Subject: Right-angle power adapter for rack equipment

Hello,

We fit out equipment racks, and straight power cords stick out too far behind the units. We need an adapter that plugs into the unit's C14 inlet and takes the existing C13 cord at a right angle, so that the cord runs upwards along the back. We expect to take 200,000 a year.

Both faces follow IEC 60320. The inlet is 16.5 to 17 mm deep. Its blades are 2 x 4 mm, line and neutral 14 mm apart, with earth 4 mm off their line. Line and neutral are 12 mm long, earth 15 mm. Our plug face may be 23 x 15.8 mm at most and must be at least 18 mm long. The cord side needs the same blades in a recess of 24 to 24.5 by 16 to 16.5 mm. Cords carry their feed label on the earth side, which must face away from the unit when earth is uppermost in the inlet.

Plugged in, it may stand out 35 mm from the inlet's rim. The unit below starts 10 mm under the inlet's centre. Trim more than 10 mm above that centre stands 5 mm proud of the rim. Inlets sit side by side at 33 mm. Keep it under 50 g, since it hangs on the inlet.

It carries 10 A at 250 V AC, earthed, in dry indoor air, with blades at up to 70 °C. It must withstand 2,000 V. Nobody may touch a live blade while plugging in the cord, and earth must connect first.

Technicians pull it off by hand, without tools, with 10 to 50 N. Cords get pushed, pulled and snagged: allow 50 N along the cord, and 50 N across it, 35 mm from the end face of the cord's connector.

The maker is a power-cord plant that moulds and stamps. Its dies can't coin, and assembly is handwork at benches.

Regards,
Rack integration purchasing

**Design reasoning**

**What the rack asks for**

The two faces are fixed by the standard, so the work lies between them. Three things set the design: a short elbow, wiring that turns a corner, and a snagged cord that mustn't load the electrical joints.

The snag is the worst load. It acts 35 mm above the connector's end face, which is about 40 mm above the point where the cord side is anchored, so 50 N gives 2 N m there. At the nose's axis the lever is 49.5 mm and the moment 2.5 N m.

**Placing the elbow**

The shroud round the cord's connector is 21.1 mm deep, front to back. Trim 5 mm proud of the rim therefore puts its axis at least 15.6 mm from the rim. The 35 mm limit puts it at most 24.4 mm away. I set the axis 35 mm behind the nose's face, which is 18 mm from the rim of a 17 mm deep inlet. That leaves 7.4 mm to the rim's plane, and room inside for wires to turn.

The nose is 18.5 mm long, so it stops on the inlet's floor with its shoulder at least 1.5 mm clear of the rim. The body reaches 8.3 mm below the nose's axis, and the wiring crosses behind the contacts, inside the body's height.

**Line and neutral change sides**

With the label side facing away, the earth pin stands at the back of the shroud. Line is then on the left in the shroud and on the right in the nose. Turning the shroud half a turn would remove the crossing, but the labels would face the unit.

Stamped bars could make the crossing. They would need three shapes, each bent past the others, with separate insulation. I use 1.5 mm² insulated wire, 2.6 mm over its insulation, with bends of 4 mm radius. Earth runs level on top and neutral runs level 4 mm below it, which leaves 1.4 mm between their insulation. Line dips under both. Two shelves on the cap behind the contacts keep the three apart until plastic fixes them.

**Solid elbow or hollow shell**

A two-part shell would suit bench assembly, but a snag would then reach the solder joints unless the shell clamped the pins and wires too. A solid elbow supports everything. Nose, body and neck enclose about 17 cm³, or 24 g at 1.4 g/cm³, so the 50 g limit allows it.

The elbow is flame-retardant PVC, which a cord plant already moulds. One shot would leave a section of 24.6 x 15.8 mm to cool, and the melt would push loose wires about. I use two shots. The first, a premould, fixes wires and joints and is cored by slots. The second forms the outside and flows into those slots.

**A hard shroud for the pins**

PVC soft enough for the body would let hot pins lean, so the shroud is PBT with 30% glass, moulded round the pins. Its walls are 2.1 to 2.5 mm and its floor 2.5 mm. At 29 mm wide, it leaves about 4 mm between neighbours at 33 mm pitch.

PVC doesn't bond to PBT, so the joint has to lock by shape. An anchor plate of 21 x 12.4 mm hangs on three pillars under the shroud, and the body fills the room above it. The PVC bears on 165 mm². Tipping about the neck's edge, 7.9 mm from the axis, 2 N m gives 2,000 / 7.9 = 253 N, or 1.5 MPa on average. I estimate the peak at a little over 2 MPa, to be tested.

The pins are blanked from 2 mm brass and nickel plated. The tips are tapered by grinding, since the dies can't coin. A waist and a collar key each pin in the plastic. The earth pin stands 3 mm higher than the others and still ends 1.5 mm below the rim.

**Grip without a latch**

A latch would have to grip a standard inlet that offers no catch, and would need a release. The contacts' friction can do the work instead. It won't hold against a 50 N snag, but the adapter has to pull off at 50 N at most anyway. Each contact is 0.6 mm phosphor bronze with two leaves 1.5 mm apart, which a 2 mm blade spreads by 0.25 mm each.

As a cantilever 2.6 mm wide and 7.1 mm long, a leaf presses with 110,000 x 2.6 x 0.6³ / (4 x 7.1³) x 0.25 = 11 N. Its root gives a little, so I count on 9 N. Six leaves at a friction of 0.3 hold 6 x 9 x 0.3 = 16 N.

The leaves need free space inside a nose that is filled with melt at 15 MPa. A glass-filled PBT housing gives each contact a round-ended pocket, and a nylon cap closes the rear. The thinnest pocket wall is 0.95 mm, behind a short lead-in at the mouth. As part of a ring it carries about 15 x 3.5 / 0.95 = 55 MPa in compression. A flat wall over the same 6.6 mm height would see 15 x 6.6² / (2 x 0.95²) = 360 MPa in bending, and break.

**Making 200,000 a year**

- Pins and contacts come from progressive dies. Pins are flat, with a hole as wide as the strip is thick. Contacts fold as one U from one strip.
- The shroud needs two slides for the room above its anchor plate, so the pillars are long in the direction of pull.
- Housing and cap open straight, with 0.6° of draft on the long faces.
- Both PVC shots part on the middle plane, which leaves a fine mould line along the nose. It stands 0.08 mm high on top and underneath, so the nose is 15.4 mm high without it and 15.56 mm with it.
- Only the wire is bought: brown, blue and green-yellow, cut and stripped.

**Order of assembly**

1. Mould the shroud round its three pins.
2. Crimp a contact on each wire.
3. Stand cap and shroud in a jig at 90°. Thread each wire, free end first, through the cap and its pin's eye.
4. Solder, and check polarity while the joints can still be seen.
5. Press the housing over the contacts onto the cap's pegs.
6. Mould the premould, then the body.
7. Test continuity, earth and withstand voltage on every piece.

**Check against the brief**

- Plug face: met as drawn, 22.8 x 15.56 mm and 18.5 mm long. A nose drawn at the full 23 x 15.8 mm would leave nothing for moulding tolerance. I allow 0.2 mm for it, which is my estimate of how much the plant's PVC mouldings vary. That thins the skin over the housing to 0.9 mm on the flanks. Samples must be gauged, and must show that this skin fills.
- Cord recess: within 24 to 24.5 by 16 to 16.5 mm only as drawn, 24.08 x 16.13 mm at the floor and 24.42 x 16.47 mm at the mouth, before the rounded edge. That leaves 0.03 mm for moulding tolerance, and the 16.5 mm depth lies on its lower limit. The recess needs less draft and more depth, set from the plant's tolerance.
- Blades: met, 2 x 4 mm, 12 and 15 mm long, at the standard spacing.
- Label side away from the unit: met.
- Stand-out: met, 29 mm at most.
- Below the inlet's centre: met, 8.3 mm of the 10 mm there.
- Trim 5 mm proud: met, with 2.4 mm free.
- 33 mm pitch: met, 29 mm wide.
- Mass: met, about 36 g.
- Earth first: met, by 3 mm on the cord side. In the nose all contacts lie at one depth, and the inlet's longer earth blade does the same.
- No touch of live blades: met by the layout. Line and neutral end 4.5 mm below the rim, and the connector fills the recess before it reaches them.
- 10 A with blades at 70 °C: to be tested. I estimate that the adapter loses 0.5 W.
- 2,000 V: to be tested on every piece.
- Pull-off at 10 to 50 N: to be tested. The estimate is 16 N, but at a friction of 0.19 it falls to 10 N.
- 50 N along and across the cord: to be tested in every direction. A pull straight away from the unit unplugs the adapter at about 16 N, so it doesn't hold 50 N that way. Whether it must is still open, since it also has to pull off at 50 N at most. As the snag acts 49.5 mm above the nose's axis, though, the nose may jam in the inlet and take the full load. Where housing and cap meet, a ring of PVC carries the 2.5 N m, about 25 x 16 mm outside and 21 x 13.1 mm inside. It has (25 x 16³ - 21 x 13.1³) / 12 = 4,600 mm⁴, so the stress is about 2,500 x 8 / 4,600 = 4.3 MPa, still to be compared with the PVC grade's strength when warm.
- 200,000 a year: not shown, and not costed. The plant moulds and stamps already, but cycle times and benches must be worked out, with 600,000 joints a year to solder by hand.

**A snag still unplugs it**

Friction is the only hold, so a cord pulled straight away from the unit unplugs the adapter well before 50 N. The unit then loses that feed. This stays open: purchasing must be asked whether it may happen. If not, the adapter needs a retainer with a hand release, which isn't in the model yet.

**Weak spots**

- Strain at the notch between the leaves is estimated at 0.5%, close to what the bronze bears. Repeated plugging must be tested. Before that, the temper must be chosen and its fatigue and loss of grip at 70 °C worked out; if they fall short, the contacts need a stronger spring alloy, such as beryllium copper, since a longer or thinner leaf would grip less.
- The soft body lets the cord lean under a snag.
- The joints are buried, so a faulty adapter is scrapped.

design.py (build123d, millimetres) builds the pieces and their assembly, and ends with product, the parts list, where each made piece names the folder of its shop programs. Its other words: joins: how the copies of a body hold; order: each copy with the way it comes from, and how far; set: formed after fitting; in_place: wound, tied or threaded where it sits; yearly: how many are made in a year; spec: the ratings, loads, sizes and flows of such a product; tools: tool points with their payload.

FILE: design.py
"""Right-angle mains adapter, IEC 60320 C14 to C13, elbow up, 10 A 250 V.

Three wires join the pins in the shroud to the contacts in the nose, and two shots of PVC bury them.
"""

from functools import cache
from math import copysign, cos, radians, sin, tan

from build123d import *


# Both faces, IEC 60320: the poles about the middle of the face, earth uppermost
PITCH, EARTH_OFF = 14, 4
POLES = [(-PITCH / 2, -EARTH_OFF / 2), (0, EARTH_OFF / 2), (PITCH / 2, -EARTH_OFF / 2)]
LEFT, EARTH, RIGHT = range(3)
DRAFT = 0.6

# Body; its nose is an IEC 60320 C13 connector
NOSE_W, NOSE_H, NOSE_L, NOSE_BEVEL, NOSE_BEVEL_R, NOSE_R = 22.8, 15.4, 18.5, 5, 4.35, 2.4  # 0.2 under the limits, mould lines included
SEAM_W, SEAM_H = 0.3, 0.08
SLOT_W, SLOT_H = 2.7, 5.2
SHOULDER_Y, SHOULDER_W, SHOULDER_H, FLARE_L = -16.5, 26.5, 16.6, 7
WAIST_W, WAIST_H, EDGE_R = 24.6, 15.8, 3
NECK_D, HEEL_Y, HEEL_RAMP, HEEL_R = 15.8, 2, 2, 3.2
PANEL_Y, PANEL_L, PANEL_H, PANEL_DEEP = -4.2, 14, 6, 0.4
AXIS_Z, FACE_Y = SHOULDER_H / 2, SHOULDER_Y - NOSE_L

# Shroud; its recess is an IEC 60320 C14 inlet, sized at half its depth
RECESS_W, RECESS_H, RECESS_DEEP, RECESS_BEVEL, RECESS_BEVEL_R, RECESS_R = 24.25, 16.3, 16.5, 4.8, 0.8, 2.8
SHROUD_Z, SHROUD_H, SHROUD_WALL, RIM_R, SMALL_R = 20.3, 19, 2.3, 0.8, 0.5
ANCHOR_W, ANCHOR_D, ANCHOR_T, ANCHOR_R, ANCHOR_DEEP = 21, 12.4, 1.8, 1.5, 4.6
PILLAR_W, PILLAR_D, PILLAR_Y = 4.4, 8, 1.6
FLOOR = SHROUD_H - RECESS_DEEP

# Pins, IEC 60320 C14; y = 0 is the floor of the recess
PIN_T, PIN_W, PIN_L, EARTH_L = 2, 4, 12, 15
TIP_L, TIP_W, TIP_T, TIP_ANGLE = 1.8, 2.6, 1, 15
NECK_W, NECK_Y, COLLAR_Y, COLLAR_L, PIN_R = 2.4, -2.8, -7.6, 2, 0.25
EYE_W, EYE_R, EYE_HOLE = 6, 2.5, 2
EYE, EARTH_EYE = (0.8, -14.4), (0, -12.8)  # line's and neutral's are set back from the wires that pass them
EYES = [EYE, EARTH_EYE, EYE]

# Socket contact: a crimp barrel, a channel and two leaves; y = 0 is its rear end, z = 0 the underside of its floor
STRIP_T, BEND_R, CHANNEL_W, CHANNEL_H, CHANNEL_L, NOTCH_L, BLADE_Z = 0.6, 1.2, 4.2, 4.4, 4.4, 3, 3.2
BARREL_L, BARREL_GAP, NECK_H, WING_H, CRIMP_W, CRIMP_H, CRIMP_R, CURL_R = 3, 0.8, 2, 2.7, 3.3, 2, 1.1, 0.85
LEAF_ROOT, LEAF_IN, THROAT, FLARE, FLARE_TIP = 0.3, 12, 1.5, 20, 0.7
CHANNEL_REAR = -BARREL_L - BARREL_GAP
CHANNEL_FRONT = CHANNEL_REAR - CHANNEL_L
LEAF_Y = CHANNEL_FRONT - NOTCH_L - LEAF_ROOT
LEAF_L = ((CHANNEL_W - THROAT) / 2 - STRIP_T - (2 * BEND_R + STRIP_T) * (1 - cos(radians(LEAF_IN)))) / sin(radians(LEAF_IN))
NOTCH = [(k / 6, CHANNEL_FRONT - NOTCH_L * (k / 6) ** 1.5) for k in range(7)]  # its curve: the share of the bend, and y there

# Contact housing and its cap; skin and front wall keep the contacts 5 behind the nose's face
SKIN, FLANK_SKIN, FACE_SKIN = 1.15, 0.9, 2.2
HOUSING_L, HOUSING_FRONT, HOUSING_BEVEL, TROUGH_W, TROUGH_H = 20.2, 2.8, 4.5, 6, 3
POCKET_W, POCKET_H, POCKET_UP, WINDOW_W, WINDOW_H, FUNNEL = 5.1, 6.6, 0.25, 2.3, 4.4, 0.4
CONTACT_IN, RIB_W, RIB_Z, TONGUE_Z, PLAY = 0.5, 1, 2.5, 0.4, 0.1
SEAT_D, PEG_L, PEG_CRUSH, LEAD, PEGS, CAP_T = 2.4, 3, 0.2, 0.3, [(-4.7, 4), (4.7, 4)], 2
SHELF_W, SHELF_T, SHELF_L, SHELVES = 2.4, 1.1, 7, [(0, 2.1), (0, -1.9)]
CAP_Y = FACE_Y + FACE_SKIN + HOUSING_L
POCKETS = [(x, z + POCKET_UP) for x, z in POLES]

# Links of 1.5 mm2 wire, and the premould round them
CORE_D, WIRE_D, SEAL_D, WIRE_UP, WIRE_BEND, CROSS_Y = 1.4, 2.6, 2.4, 2.1, 4, -7.7
HOOK_L, SOLDER_D, SOLDER_L = 2.4, 3, 3
LINE_WAY, NEUTRAL_WAY, EARTH_WAY = [(0.4, -5.2, 3.7), (-3.6, -3.6, 5.6)], [(3.2, -3.6, 8.4)], [(-1.4, -2.8, 12.4)]
WIRE_AT = [(x, z + WIRE_UP) for x, z in POLES]
PREMOULD_W, PREMOULD_H, PREMOULD_D, PREMOULD_BEVEL, PREMOULD_R = 20.6, 12.2, 12, 4.2, 1
KEY_W, KEY_H, KEY_X, KEYS = 1.8, 9, 3.6, [(3.6, 8.5), (-8.2, 15.5)]
TIE_W, TIE_H, TIE_Z = 1.4, 2.2, 4.9

# Gates of the buried mouldings: the next shot closes round their stubs, drawn only as the room that they take
STUB_D, STUB_H = 2.2, 0.2
HOUSING_GATE = Plane((0, -2.1, HOUSING_L))
CAP_GATE = Plane((0, NOSE_H / 2 - SKIN, -CAP_T / 2), z_dir=(0, 1, 0))
PREMOULD_GATE = Plane((0, PREMOULD_D / 2, AXIS_Z), z_dir=(0, 1, 0))

STANDING = (Align.CENTER, Align.CENTER, Align.MIN)


def across(y, z=AXIS_Z):
    """A sketch plane square to the nose, facing the appliance."""
    return Plane((0, y, z), x_dir=(1, 0, 0), z_dir=(0, -1, 0))


ON_NECK, IN_NOSE = Pos(0, 0, SHROUD_Z), Location(across(CAP_Y))
PIN_PLACES = [Pos(x, y, FLOOR) * Location(Plane.YZ) for x, y in POLES]
CONTACT_PLACES = [Pos(x, CAP_Y - CONTACT_IN, AXIS_Z + z + BLADE_Z) * Rot(0, 180, 0) for x, z in POLES]


def six_sided(w, h, bevel, r_bevel, r_square, crown=0):
    """The keyed outline of the coupler; crown is the draft to both sides of a mould line at x = 0."""
    fall = tan(radians(crown))
    half = [(w / 2, -h / 2 + fall * w / 2), (w / 2, h / 2 - bevel), (w / 2 - bevel, h / 2 - fall * (w / 2 - bevel))]
    with BuildSketch() as outline:
        Polygon((0, -h / 2), *half, (0, h / 2), *[(-x, y) for x, y in half[::-1]], align=None)
        fillet([v for v in outline.vertices() if abs(v.X) > 1 and v.Y > 0], r_bevel)
        fillet([v for v in outline.vertices() if abs(v.X) > 1 and v.Y < 0], r_square)
    return outline.sketch


def pin_outline(length, eye):
    """Corners and their radii: a blade, a waist and a collar that the shroud closes round, and a solder eye on a neck that keeps the heat off."""
    def side(s):
        blade, neck, rim, y, top = s * PIN_W / 2, s * NECK_W / 2, eye[0] + s * EYE_W / 2, eye[1], COLLAR_Y + COLLAR_L
        steps = [(blade, NECK_Y), (neck, NECK_Y), (neck, top), (rim, top), (rim, COLLAR_Y), (neck, COLLAR_Y), (neck, y + EYE_W / 2)]
        return [(s * TIP_W / 2, length, 0), (blade, length - TIP_L, 0), *[(*step, PIN_R) for step in steps], (rim, y + NECK_W / 2, EYE_R), (rim, y - EYE_W / 2, EYE_R)]
    return side(1)[::-1] + side(-1)


@cache
def make_pin(length=PIN_L, eye=EYE):
    corners, taper = pin_outline(length, eye), (PIN_T - TIP_T) / 2 / tan(radians(TIP_ANGLE))
    with BuildPart() as pin:
        with BuildSketch():
            with BuildLine():
                FilletPolyline([c[:2] for c in corners], radius=[c[2] for c in corners], close=True)
            make_face()
        extrude(amount=PIN_T / 2, both=True)
        with Locations(eye):
            Hole(EYE_HOLE / 2)
        with BuildSketch(Plane.YZ):  # the tip is tapered on its flat faces too
            Polygon((length, TIP_T / 2), (length, PIN_T / 2), (length - taper, PIN_T / 2), align=None)
            mirror(about=Plane.XZ)
        extrude(amount=PIN_W, both=True, mode=Mode.SUBTRACT)
    return pin.part


def make_earth_pin():
    """Longer than the others, so that earth makes first and breaks last."""
    return make_pin(EARTH_L, EARTH_EYE)


def pins():
    """The three pins as they stand in the shroud."""
    return [place * pin for place, pin in zip(PIN_PLACES, (make_pin(), make_earth_pin(), make_pin()))]


def recess_outline(out):
    """The outline that lies so far outside the recess."""
    bevel = RECESS_BEVEL + 2 * out * (1 - cos(radians(45)))
    return six_sided(RECESS_W + 2 * out, RECESS_H + 2 * out, bevel, RECESS_BEVEL_R + out, RECESS_R + out)


@cache
def shroud_outside():
    with BuildPart() as cup:
        extrude(recess_outline(SHROUD_WALL + SHROUD_H / 2 * tan(radians(DRAFT))), SHROUD_H, taper=DRAFT)
        fillet(cup.edges().group_by(Axis.Z)[-1], RIM_R)
        fillet(cup.edges().group_by(Axis.Z)[0], SMALL_R)
    return cup.part


@cache
def anchor():
    """A plate on three pillars round the pins. The body fills the room over it: 2 N m on the shroud press it with 2 MPa."""
    with BuildPart() as foot:
        with BuildSketch(Pos(0, 0, -ANCHOR_DEEP) * Location(Plane.YZ)):
            edge = ANCHOR_D / 2
            Polygon((edge, 0), (edge, ANCHOR_T), (0, ANCHOR_T + edge * tan(radians(2 * DRAFT))), (-edge, ANCHOR_T), (-edge, 0), align=None)
        extrude(amount=ANCHOR_W / 2, both=True)
        fillet([e for e in foot.edges().filter_by(Axis.Z) if abs(e.center().Y) > 1], ANCHOR_R)
        with BuildSketch():
            with Locations([(x, copysign(PILLAR_Y, y)) for x, y in POLES]):
                SlotOverall(PILLAR_D, PILLAR_W, rotation=90)
        extrude(amount=ANCHOR_T / 2 - ANCHOR_DEEP)
    return foot.part


@cache
def make_shroud():
    mouth = Pos(0, 0, SHROUD_H) * recess_outline(RECESS_DEEP / 2 * tan(radians(DRAFT)))
    with BuildPart() as shroud:
        add(shroud_outside())
        extrude(mouth, -RECESS_DEEP, taper=DRAFT, mode=Mode.SUBTRACT)
        _, floor, rim = shroud.faces().filter_by(Axis.Z).sort_by(Axis.Z)
        fillet(floor.edges() + rim.inner_wires()[0].edges(), SMALL_R)
        add(anchor())
        add(pins(), mode=Mode.SUBTRACT)
    return shroud.part


def channel(w, h, r):
    """The strip's section, bent to a U with the outside radius r."""
    with BuildSketch() as section:
        with Locations((0, CHANNEL_H)):
            RectangleRounded(w, 2 * CHANNEL_H, r)
            RectangleRounded(w - 2 * STRIP_T, 2 * (CHANNEL_H - STRIP_T), r - STRIP_T, mode=Mode.SUBTRACT)
        split(bisect_by=Plane.XZ.offset(-h), keep=Keep.TOP)
    return section.sketch


@cache
def crimp():
    """The B crimp: two wings curl in, meet, and squeeze the 1.5 mm2 of strands to 1.24."""
    with BuildSketch() as section:
        with Locations((0, CRIMP_H - CURL_R)), GridLocations(CRIMP_W - 2 * CURL_R, 0, 2, 1):
            Circle(CURL_R)
            Circle(CURL_R - STRIP_T, mode=Mode.SUBTRACT)
        split(bisect_by=Plane.XZ.offset(CURL_R - CRIMP_H), keep=Keep.BOTTOM)
        add(channel(CRIMP_W, CRIMP_H - CURL_R, CRIMP_R))
    return section.sketch


@cache
def make_contact(crimped=True):
    """A 2 mm blade spreads the leaves with 9 N each, so the three contacts hold 16 N at a friction of 0.3."""
    wall, corner, r = CHANNEL_W / 2, BEND_R + STRIP_T, BEND_R + STRIP_T / 2
    with BuildPart() as contact:
        extrude(across(CHANNEL_REAR, 0) * channel(CHANNEL_W, CHANNEL_H, corner), CHANNEL_REAR - LEAF_Y)
        split(bisect_by=Plane.YZ, keep=Keep.TOP)
        with Locations((0, CHANNEL_FRONT, 0)):  # the floor ends in a round notch, which spreads the leaves' load
            Box(wall - corner, 2 * NOTCH_L, corner, align=(Align.MIN, Align.MAX, Align.MIN), mode=Mode.SUBTRACT)
        for t, y in NOTCH:
            with BuildSketch(Pos(wall - corner, y, corner) * Rot(0, 90 * (1 - t), 0) * Pos(r, 0)):
                Rectangle(2 * STRIP_T, 2 * NOTCH_L, align=(Align.CENTER, Align.MAX))
        loft(mode=Mode.SUBTRACT)
        with BuildLine():  # a leaf runs in toward the blade, then flares as a lead-in
            kink = JernArc((wall - STRIP_T / 2, LEAF_Y), (0, -1), r, -LEAF_IN)
            arm = PolarLine(kink @ 1, LEAF_L, direction=kink % 1)
            throat = JernArc(arm @ 1, arm % 1, r, LEAF_IN + FLARE)
            PolarLine(throat @ 1, FLARE_TIP, direction=throat % 1)
        with BuildSketch(across(LEAF_Y, corner)):
            with Locations((wall, 0)):
                Rectangle(STRIP_T, CHANNEL_H - corner, align=(Align.MAX, Align.MIN))
        sweep()
        mirror(about=Plane.YZ)
        neck = channel(CHANNEL_W, NECK_H, corner)
        loft([across(CHANNEL_REAR, 0) * neck, across(-BARREL_L, 0) * (channel(CRIMP_W, CRIMP_H - CURL_R, CRIMP_R) if crimped else neck)])
        extrude(across(0, 0) * (crimp() if crimped else channel(CHANNEL_W, WING_H, corner)), BARREL_L)
    return contact.part


def housing_outline():
    return six_sided(NOSE_W - 2 * FLANK_SKIN, NOSE_H - 2 * SKIN, HOUSING_BEVEL, NOSE_BEVEL_R - SKIN, NOSE_R - FLANK_SKIN)


@cache
def housing_block():
    with BuildPart() as block:
        extrude(housing_outline(), HOUSING_L, taper=DRAFT)
        fillet(block.edges().group_by(Axis.Z)[-1], SMALL_R)
    return block.part


@cache
def housing_outside():
    """The trough underneath leads the body's melt to the nose's face, so that the thin skin fills at a low pressure."""
    with BuildPart() as block:
        add(housing_block())
        with BuildSketch(Plane.XY.offset(HOUSING_L)):
            with Locations((0, SKIN - NOSE_H / 2)):
                RectangleRounded(TROUGH_W, 2 * TROUGH_H, TROUGH_H - SMALL_R)
        extrude(amount=-HOUSING_L, taper=DRAFT, mode=Mode.SUBTRACT)
    return block.part


@cache
def windows():
    """They guide the blades, and take side loads before a leaf meets its pocket. Their funnels seat the housing in the body's mould."""
    with BuildPart() as window:
        for w, h, back in ((SLOT_W, SLOT_H, 0), (WINDOW_W, WINDOW_H, FUNNEL), (WINDOW_W, WINDOW_H, HOUSING_FRONT)):
            with BuildSketch(Plane.XY.offset(HOUSING_L - back)):
                Rectangle(w, h)
        loft(ruled=True)
    return [Pos(*pole) * window.part for pole in POLES]


@cache
def make_housing():
    """z = 0 is the open rear. The pockets are round-ended, so that their walls bear the body's shot as arches."""
    deep, stop = HOUSING_L - HOUSING_FRONT, CONTACT_IN - CHANNEL_FRONT + 2 * PLAY
    with BuildPart() as housing:
        add(housing_outside())
        with BuildSketch():
            with Locations(POCKETS):
                SlotOverall(POCKET_H, POCKET_W, rotation=90)
            with Locations(PEGS):
                Circle(SEAT_D / 2 - 0.1)
        extrude(amount=deep, taper=DRAFT, mode=Mode.SUBTRACT)
        with BuildSketch(Plane.XY.offset(deep)):  # a rib in each pocket's crown stops the contact's floor when a blade is pulled out
            with Locations([(x, z + RIB_Z) for x, z in POLES]):
                Rectangle(RIB_W + 2 * PLAY, SKIN, align=(Align.CENTER, Align.MIN))
        extrude(amount=stop - deep, taper=DRAFT)
        with Locations(PEGS):  # straight seats for the cap's pegs
            Hole(SEAT_D / 2, PEG_L + LEAD)
        chamfer([e for mouth in housing.faces().sort_by(Axis.Z)[0].inner_wires().sort_by(SortBy.LENGTH)[-3:] for e in mouth.edges()], LEAD)
        add(windows(), mode=Mode.SUBTRACT)
    return housing.part


@cache
def cap_plate():
    with BuildPart() as plate:
        extrude(housing_outline(), -CAP_T, taper=DRAFT)
    return plate.part


@cache
def shelves():
    """They keep the three wires apart where these cross."""
    with BuildPart() as comb:
        with BuildSketch(Plane.XY.offset(-CAP_T)):
            with Locations(SHELVES):
                SlotOverall(SHELF_W, SHELF_T)
        extrude(amount=-SHELF_L, taper=DRAFT)
    return comb.part


@cache
def make_cap():
    """z = 0 is the face that lies on the housing."""
    with BuildPart() as cap:
        add([cap_plate(), shelves()])
        with BuildSketch():  # square pegs: only their corners crush in the round seats, like a knurl
            with Locations(PEGS):
                RegularPolygon((SEAT_D + PEG_CRUSH) / 2, 4, rotation=45)
        extrude(amount=PEG_L)
        chamfer(cap.edges().group_by(Axis.Z)[-1], LEAD)
        with BuildSketch():  # tongues pass under the crimps and stop the contacts' walls when a blade is pushed in
            with Locations(POCKETS):
                SlotOverall(POCKET_H - 2 * PLAY, POCKET_W - 2 * PLAY, rotation=90)
            with Locations([(x, z + TONGUE_Z) for x, z in POLES]):
                Rectangle(POCKET_W, POCKET_H, align=(Align.CENTER, Align.MIN), mode=Mode.SUBTRACT)
        extrude(amount=CONTACT_IN - CHANNEL_REAR - PLAY, taper=DRAFT)
        with Locations(WIRE_AT):  # these squeeze the insulation, and keep the melt out of the pockets
            CounterSinkHole(SEAL_D / 2, SEAL_D / 2 + LEAD, CAP_T, 60)
    return cap.part


def link(pin, contact, way):
    """A wire from a contact's crimp, insulated to the end of its way. From there its bare end is hooked through a pin's eye and soldered."""
    x, z = WIRE_AT[contact]
    start = Vector(x, CAP_Y - CONTACT_IN + 2 * PLAY, AXIS_Z + z)
    eye = (ON_NECK * PIN_PLACES[pin] * Pos(*EYES[pin])).position
    through = Vector((-1 if pin == LEFT else 1) * (PIN_T + CORE_D - 2 * PLAY) / 2, 0, 0)
    with BuildPart() as wire:
        with BuildLine():
            run = FilletPolyline(start, (x, CROSS_Y, start.Z), *way, radius=WIRE_BEND)
        with BuildSketch(across(start.Y, start.Z).shift_origin(start)):
            Circle(WIRE_D / 2)
        sweep()
        with BuildLine():
            FilletPolyline(run @ 1, run @ 1 + (run % 1) * CORE_D / 2, eye - through, eye + through, eye + through - (0, 0, HOOK_L), radius=CORE_D / 2 + PLAY)
        with BuildSketch(Plane(run @ 1, z_dir=run % 1)):
            Circle(CORE_D / 2)
        sweep()
        with Locations(Plane(eye, z_dir=through)):  # the solder
            Cylinder(SOLDER_D / 2, SOLDER_L)
        strands = Face(crimp().face().inner_wires()[0])
        extrude(CONTACT_PLACES[contact] * (across(2 * PLAY, 0) * strands), BARREL_L + BARREL_GAP / 2, dir=(0, -1, 0))
        add([ON_NECK * pins()[pin], IN_NOSE * make_cap()], mode=Mode.SUBTRACT)
    return wire.part


@cache
def make_line_wire():
    """Line is left in the shroud and right in the nose: it dips under the lower shelf."""
    return link(LEFT, RIGHT, LINE_WAY)


@cache
def make_neutral_wire():
    """Neutral runs level between the shelves."""
    return link(RIGHT, LEFT, NEUTRAL_WAY)


@cache
def make_earth_wire():
    """Earth passes over the upper shelf."""
    return link(EARTH, EARTH, EARTH_WAY)


def stub(gate):
    with BuildPart() as pip:
        with BuildSketch(gate):
            Circle(STUB_D / 2)
        extrude(amount=STUB_H, both=True)
    return pip.part


def first_inserts():
    """What the first shot closes round: the pins' tails, the wires, and the cap's shelves."""
    return [*[ON_NECK * pin for pin in pins()], make_line_wire(), make_neutral_wire(), make_earth_wire(), IN_NOSE * shelves()]


@cache
def premould_outside():
    low, top = AXIS_Z - PREMOULD_H / 2, SHROUD_Z - ANCHOR_DEEP
    with BuildPart() as core:
        with BuildSketch(Plane.YZ) as side:  # the column under the anchor
            with Locations((0, low)):
                Rectangle(PREMOULD_D, top - low, align=(Align.CENTER, Align.MIN))
            fillet(side.vertices().group_by(Axis.Y)[0].sort_by(Axis.X)[-1], HEEL_R / 2)
        extrude(amount=PREMOULD_W / 2)
        draft(core.faces() - core.faces().filter_by(Axis.X) - [core.faces().sort_by(Axis.Z)[-1]], Plane.YZ, DRAFT)
        flank = core.faces().sort_by(Axis.X)[-1].edges()
        fillet(flank - [flank.sort_by(Axis.Z)[-1], flank.sort_by(Axis.Y)[0]], PREMOULD_R)
        mirror(about=Plane.YZ)
        with BuildSketch(across(CAP_Y + CAP_T)):  # the arm behind the cap
            add(six_sided(PREMOULD_W, PREMOULD_H, PREMOULD_BEVEL, PREMOULD_R, PREMOULD_R, DRAFT))
        extrude(amount=CAP_Y + CAP_T)
        with BuildSketch(Plane.YZ.offset(PREMOULD_W / 2)):  # slots core it out, and key the body
            with Locations(KEYS):
                SlotOverall(KEY_H, KEY_W, rotation=90)
        slots = extrude(amount=KEY_X - PREMOULD_W / 2, taper=DRAFT, mode=Mode.SUBTRACT)
        mirror(slots, Plane.YZ, mode=Mode.SUBTRACT)
        with BuildSketch(Plane.YZ):  # the body's flanks are tied through this window
            with Locations((KEYS[0][0], TIE_Z)):
                SlotOverall(TIE_H, TIE_W, rotation=90)
        extrude(amount=KEY_X, both=True, mode=Mode.SUBTRACT)
    return core.part


@cache
def make_premould():
    with BuildPart() as premould:
        add(premould_outside())
        add(first_inserts(), mode=Mode.SUBTRACT)
    return premould.part


def flare_section(t):
    """Half the body's section, from the waist (t = 0) to the shoulder (t = 1), whose face has draft."""
    w, h = WAIST_W + (SHOULDER_W - WAIST_W) * t * t, WAIST_H + (SHOULDER_H - WAIST_H) * t * t
    edge = h / 2 - w / 2 * tan(radians(DRAFT))
    with BuildSketch() as section:
        Polygon((0, -h / 2), (w / 2, -edge), (w / 2, edge), (0, h / 2), align=None)
        fillet(section.vertices().group_by(Axis.X)[-1], EDGE_R)
    return across(SHOULDER_Y + FLARE_L * (1 - t)) * Rot(0, DRAFT * t, 0) * section.sketch

@cache
def body_outside():
    waist, back, top, low = SHOULDER_Y + FLARE_L, NECK_D / 2, AXIS_Z + WAIST_H / 2, AXIS_Z - WAIST_H / 2
    with BuildPart() as body:  # its fine grain is left off
        with BuildSketch(Plane.YZ) as side:  # the elbow
            Polygon((waist, low), (HEEL_Y, low), (HEEL_Y + HEEL_RAMP, 0), (back, 0), (back, SHROUD_Z),
                    (-back, SHROUD_Z), (-back, top), (waist, top), align=None)
            fillet([v for v in side.vertices() if v.X > 0 and v.Y < top], HEEL_R)
        extrude(amount=WAIST_W / 2)
        ends = [body.faces().sort_by(Axis.Y)[0], body.faces().sort_by(Axis.Z)[-1]]
        draft(body.faces() - body.faces().filter_by(Axis.X) - ends, Plane.YZ, DRAFT)
        flank = body.faces().sort_by(Axis.X)[-1].edges()
        fillet(flank - [flank.sort_by(Axis.Y)[0], flank.sort_by(Axis.Z)[-1]], EDGE_R)
        loft([flare_section(t) for t in (0, 0.5, 1)])
        with BuildSketch(Plane.YZ.offset(WAIST_W / 2 - PANEL_DEEP)):  # the name panel
            with Locations((PANEL_Y, AXIS_Z)):
                Rectangle(PANEL_L, PANEL_H)
        extrude(amount=EDGE_R, mode=Mode.SUBTRACT)
        mirror(about=Plane.YZ)
        with BuildSketch(across(FACE_Y)):  # the nose, with the mould line along its top and underside
            add(six_sided(NOSE_W, NOSE_H, NOSE_BEVEL, NOSE_BEVEL_R, NOSE_R, DRAFT))
            with Locations((0, NOSE_H / 2), (0, -NOSE_H / 2)):
                Polygon((SEAM_W / 2, 0), (0, SEAM_H), (-SEAM_W / 2, 0), (0, -SEAM_H), align=None)
        extrude(amount=-NOSE_L - 1)
    return body.part


def second_stubs():
    return [IN_NOSE * stub(HOUSING_GATE), IN_NOSE * stub(CAP_GATE), stub(PREMOULD_GATE)]


@cache
def make_body():
    with BuildPart() as body:
        add(body_outside())
        add([ON_NECK * anchor(), IN_NOSE * housing_outside(), IN_NOSE * cap_plate(), premould_outside(), *second_stubs()], mode=Mode.SUBTRACT)
        with BuildSketch(across(FACE_Y)):
            with Locations(POLES):
                Rectangle(SLOT_W, SLOT_H)
        extrude(amount=-FACE_SKIN, mode=Mode.SUBTRACT)
    return body.part


if __name__ == "__main__":
    assembly = Compound(children=[
        Location() * make_body(),  # Body-1
        ON_NECK * make_shroud(),  # Shroud-1
        *[ON_NECK * PIN_PLACES[pole] * make_pin() for pole in (LEFT, RIGHT)],  # Pin
        ON_NECK * PIN_PLACES[EARTH] * make_earth_pin(),  # Earth pin-1
        IN_NOSE * make_housing(),  # Contact housing-1
        IN_NOSE * make_cap(),  # Rear cap-1
        *[place * make_contact() for place in CONTACT_PLACES],  # Socket contact
        Location() * make_line_wire(),  # Line wire-1
        Location() * make_neutral_wire(),  # Neutral wire-1
        Location() * make_earth_wire(),  # Earth wire-1
        Location() * make_premould(),  # Premould-1
    ])

# Each list: line, neutral, earth
PINS = ["Pin-1", "Pin-2", "Earth pin-1"]
WIRES = ["Line wire-1", "Neutral wire-1", "Earth wire-1"]
CONTACTS = ["Socket contact-3", "Socket contact-1", "Socket contact-2"]
WIRE = "insulated stranded copper wire 1.5 mm2, 300 V, {}, cut and stripped"
VOLTS, AMPS = 250, 10

product = {
    "name": "Right-angle mains adapter, C14 to C13",
    "yearly": 200000,
    "pieces": {
        "Body": {"folder": "body", "material": "PVC", "finish": "black plastic"},  # flame-retardant plug grade, 95 Shore A
        "Shroud": {"folder": "shroud", "material": "PBT-GF30 V0", "finish": "black plastic"},
        "Pin": {"folder": "pin", "material": "brass C260", "finish": "nickel"},
        "Earth pin": {"folder": "earth_pin", "material": "brass C260", "finish": "nickel"},
        "Contact housing": {"folder": "housing", "material": "PBT-GF30 V0", "finish": "black plastic"},
        "Rear cap": {"folder": "cap", "material": "PA6 V0", "finish": "black plastic"},
        "Socket contact": {"folder": "contact", "material": "phosphor bronze", "finish": "tin", "set": True},  # its barrel is crimped
        "Premould": {"folder": "premould", "material": "PVC", "finish": "black plastic"},  # the same grade
        # Strands, PVC insulation and the solder in the eye are one solid, and earth's yellow stripe is left off
        "Line wire": {"bought": WIRE.format("brown"), "material": "copper", "finish": "brown plastic", "grams": 0.7},
        "Neutral wire": {"bought": WIRE.format("blue"), "material": "copper", "finish": "blue plastic", "grams": 0.6},
        "Earth wire": {"bought": WIRE.format("green-yellow"), "material": "copper", "finish": "green plastic", "grams": 0.5},
    },
    "joins": [
        *[["Shroud-1", pin, "overmould"] for pin in PINS],
        *[[wire, contact, "crimp"] for wire, contact in zip(WIRES, CONTACTS)],
        *[[wire, pin, "solder"] for wire, pin in zip(WIRES, PINS)],  # soft solder, by iron
        ["Rear cap-1", "Contact housing-1", "press"],  # on the pegs' crushed corners
        *[["Premould-1", copy, "overmould"] for copy in ["Shroud-1", "Rear cap-1", *PINS, *WIRES]],
        *[["Body-1", copy, "overmould"] for copy in ["Premould-1", "Shroud-1", "Contact housing-1", "Rear cap-1"]],
    ],
    "order": [
        # Shroud, premould and body come from no side: each is moulded in place round what is there
        {"put": PINS},
        {"put": ["Shroud-1"], "from": [0, 0, 1], "travel": 30},
        *[{"group": wire, "steps": [{"put": [contact]}, {"put": [wire], "from": [0, 0, -1], "travel": 10}]} for wire, contact in zip(WIRES, CONTACTS)],  # laid in the open barrel
        {"put": ["Rear cap-1"], "from": [0, -1, 0], "travel": 20},  # it stands in the soldering jig beside the shroud
        *[{"put": ["@" + wire], "in_place": "threaded"} for wire in WIRES],  # free end first, through the cap and the pin's eye
        {"put": ["Contact housing-1"], "from": [0, -1, 0], "travel": 20},
        {"put": ["Premould-1"], "from": [0, 1, 0], "travel": 30},
        {"put": ["Body-1"], "from": [0, 0, -1], "travel": 30},
    ],
    "spec": {
        "mates": [["Body-1", "C13"], ["Shroud-1", "C14"]],
        "swap": {"pull": [0, 1, 0], "grip": "Body-1", "tools": False},  # no latch: the contacts' grip holds it
        "amps": {copy: AMPS for copy in PINS[:2] + WIRES[:2] + CONTACTS[:2]},
        "live": {copy: VOLTS for copy in CONTACTS[:2]},  # pins and wires are live too, but only with the cord's connector over the pins
        "loads": [*[{"on": "Shroud-1", "newtons": 50, "way": [0, 0, way]} for way in (-1, 1)],  # plugging and unplugging the cord
                  *[{"on": "Shroud-1", "newtons": 50, "way": way, "at": [0, 0, SHROUD_Z + 40]} for way in ([0, 1, 0], [0, -1, 0], [1, 0, 0])]],  # a tug on its connector
        "volts": VOLTS, "watts": VOLTS * AMPS,  # what it passes on; it loses only about 0.5 W itself
        "ip": 20, "size": [29, 45.5, 39.3], "grams": 36,
    },
}
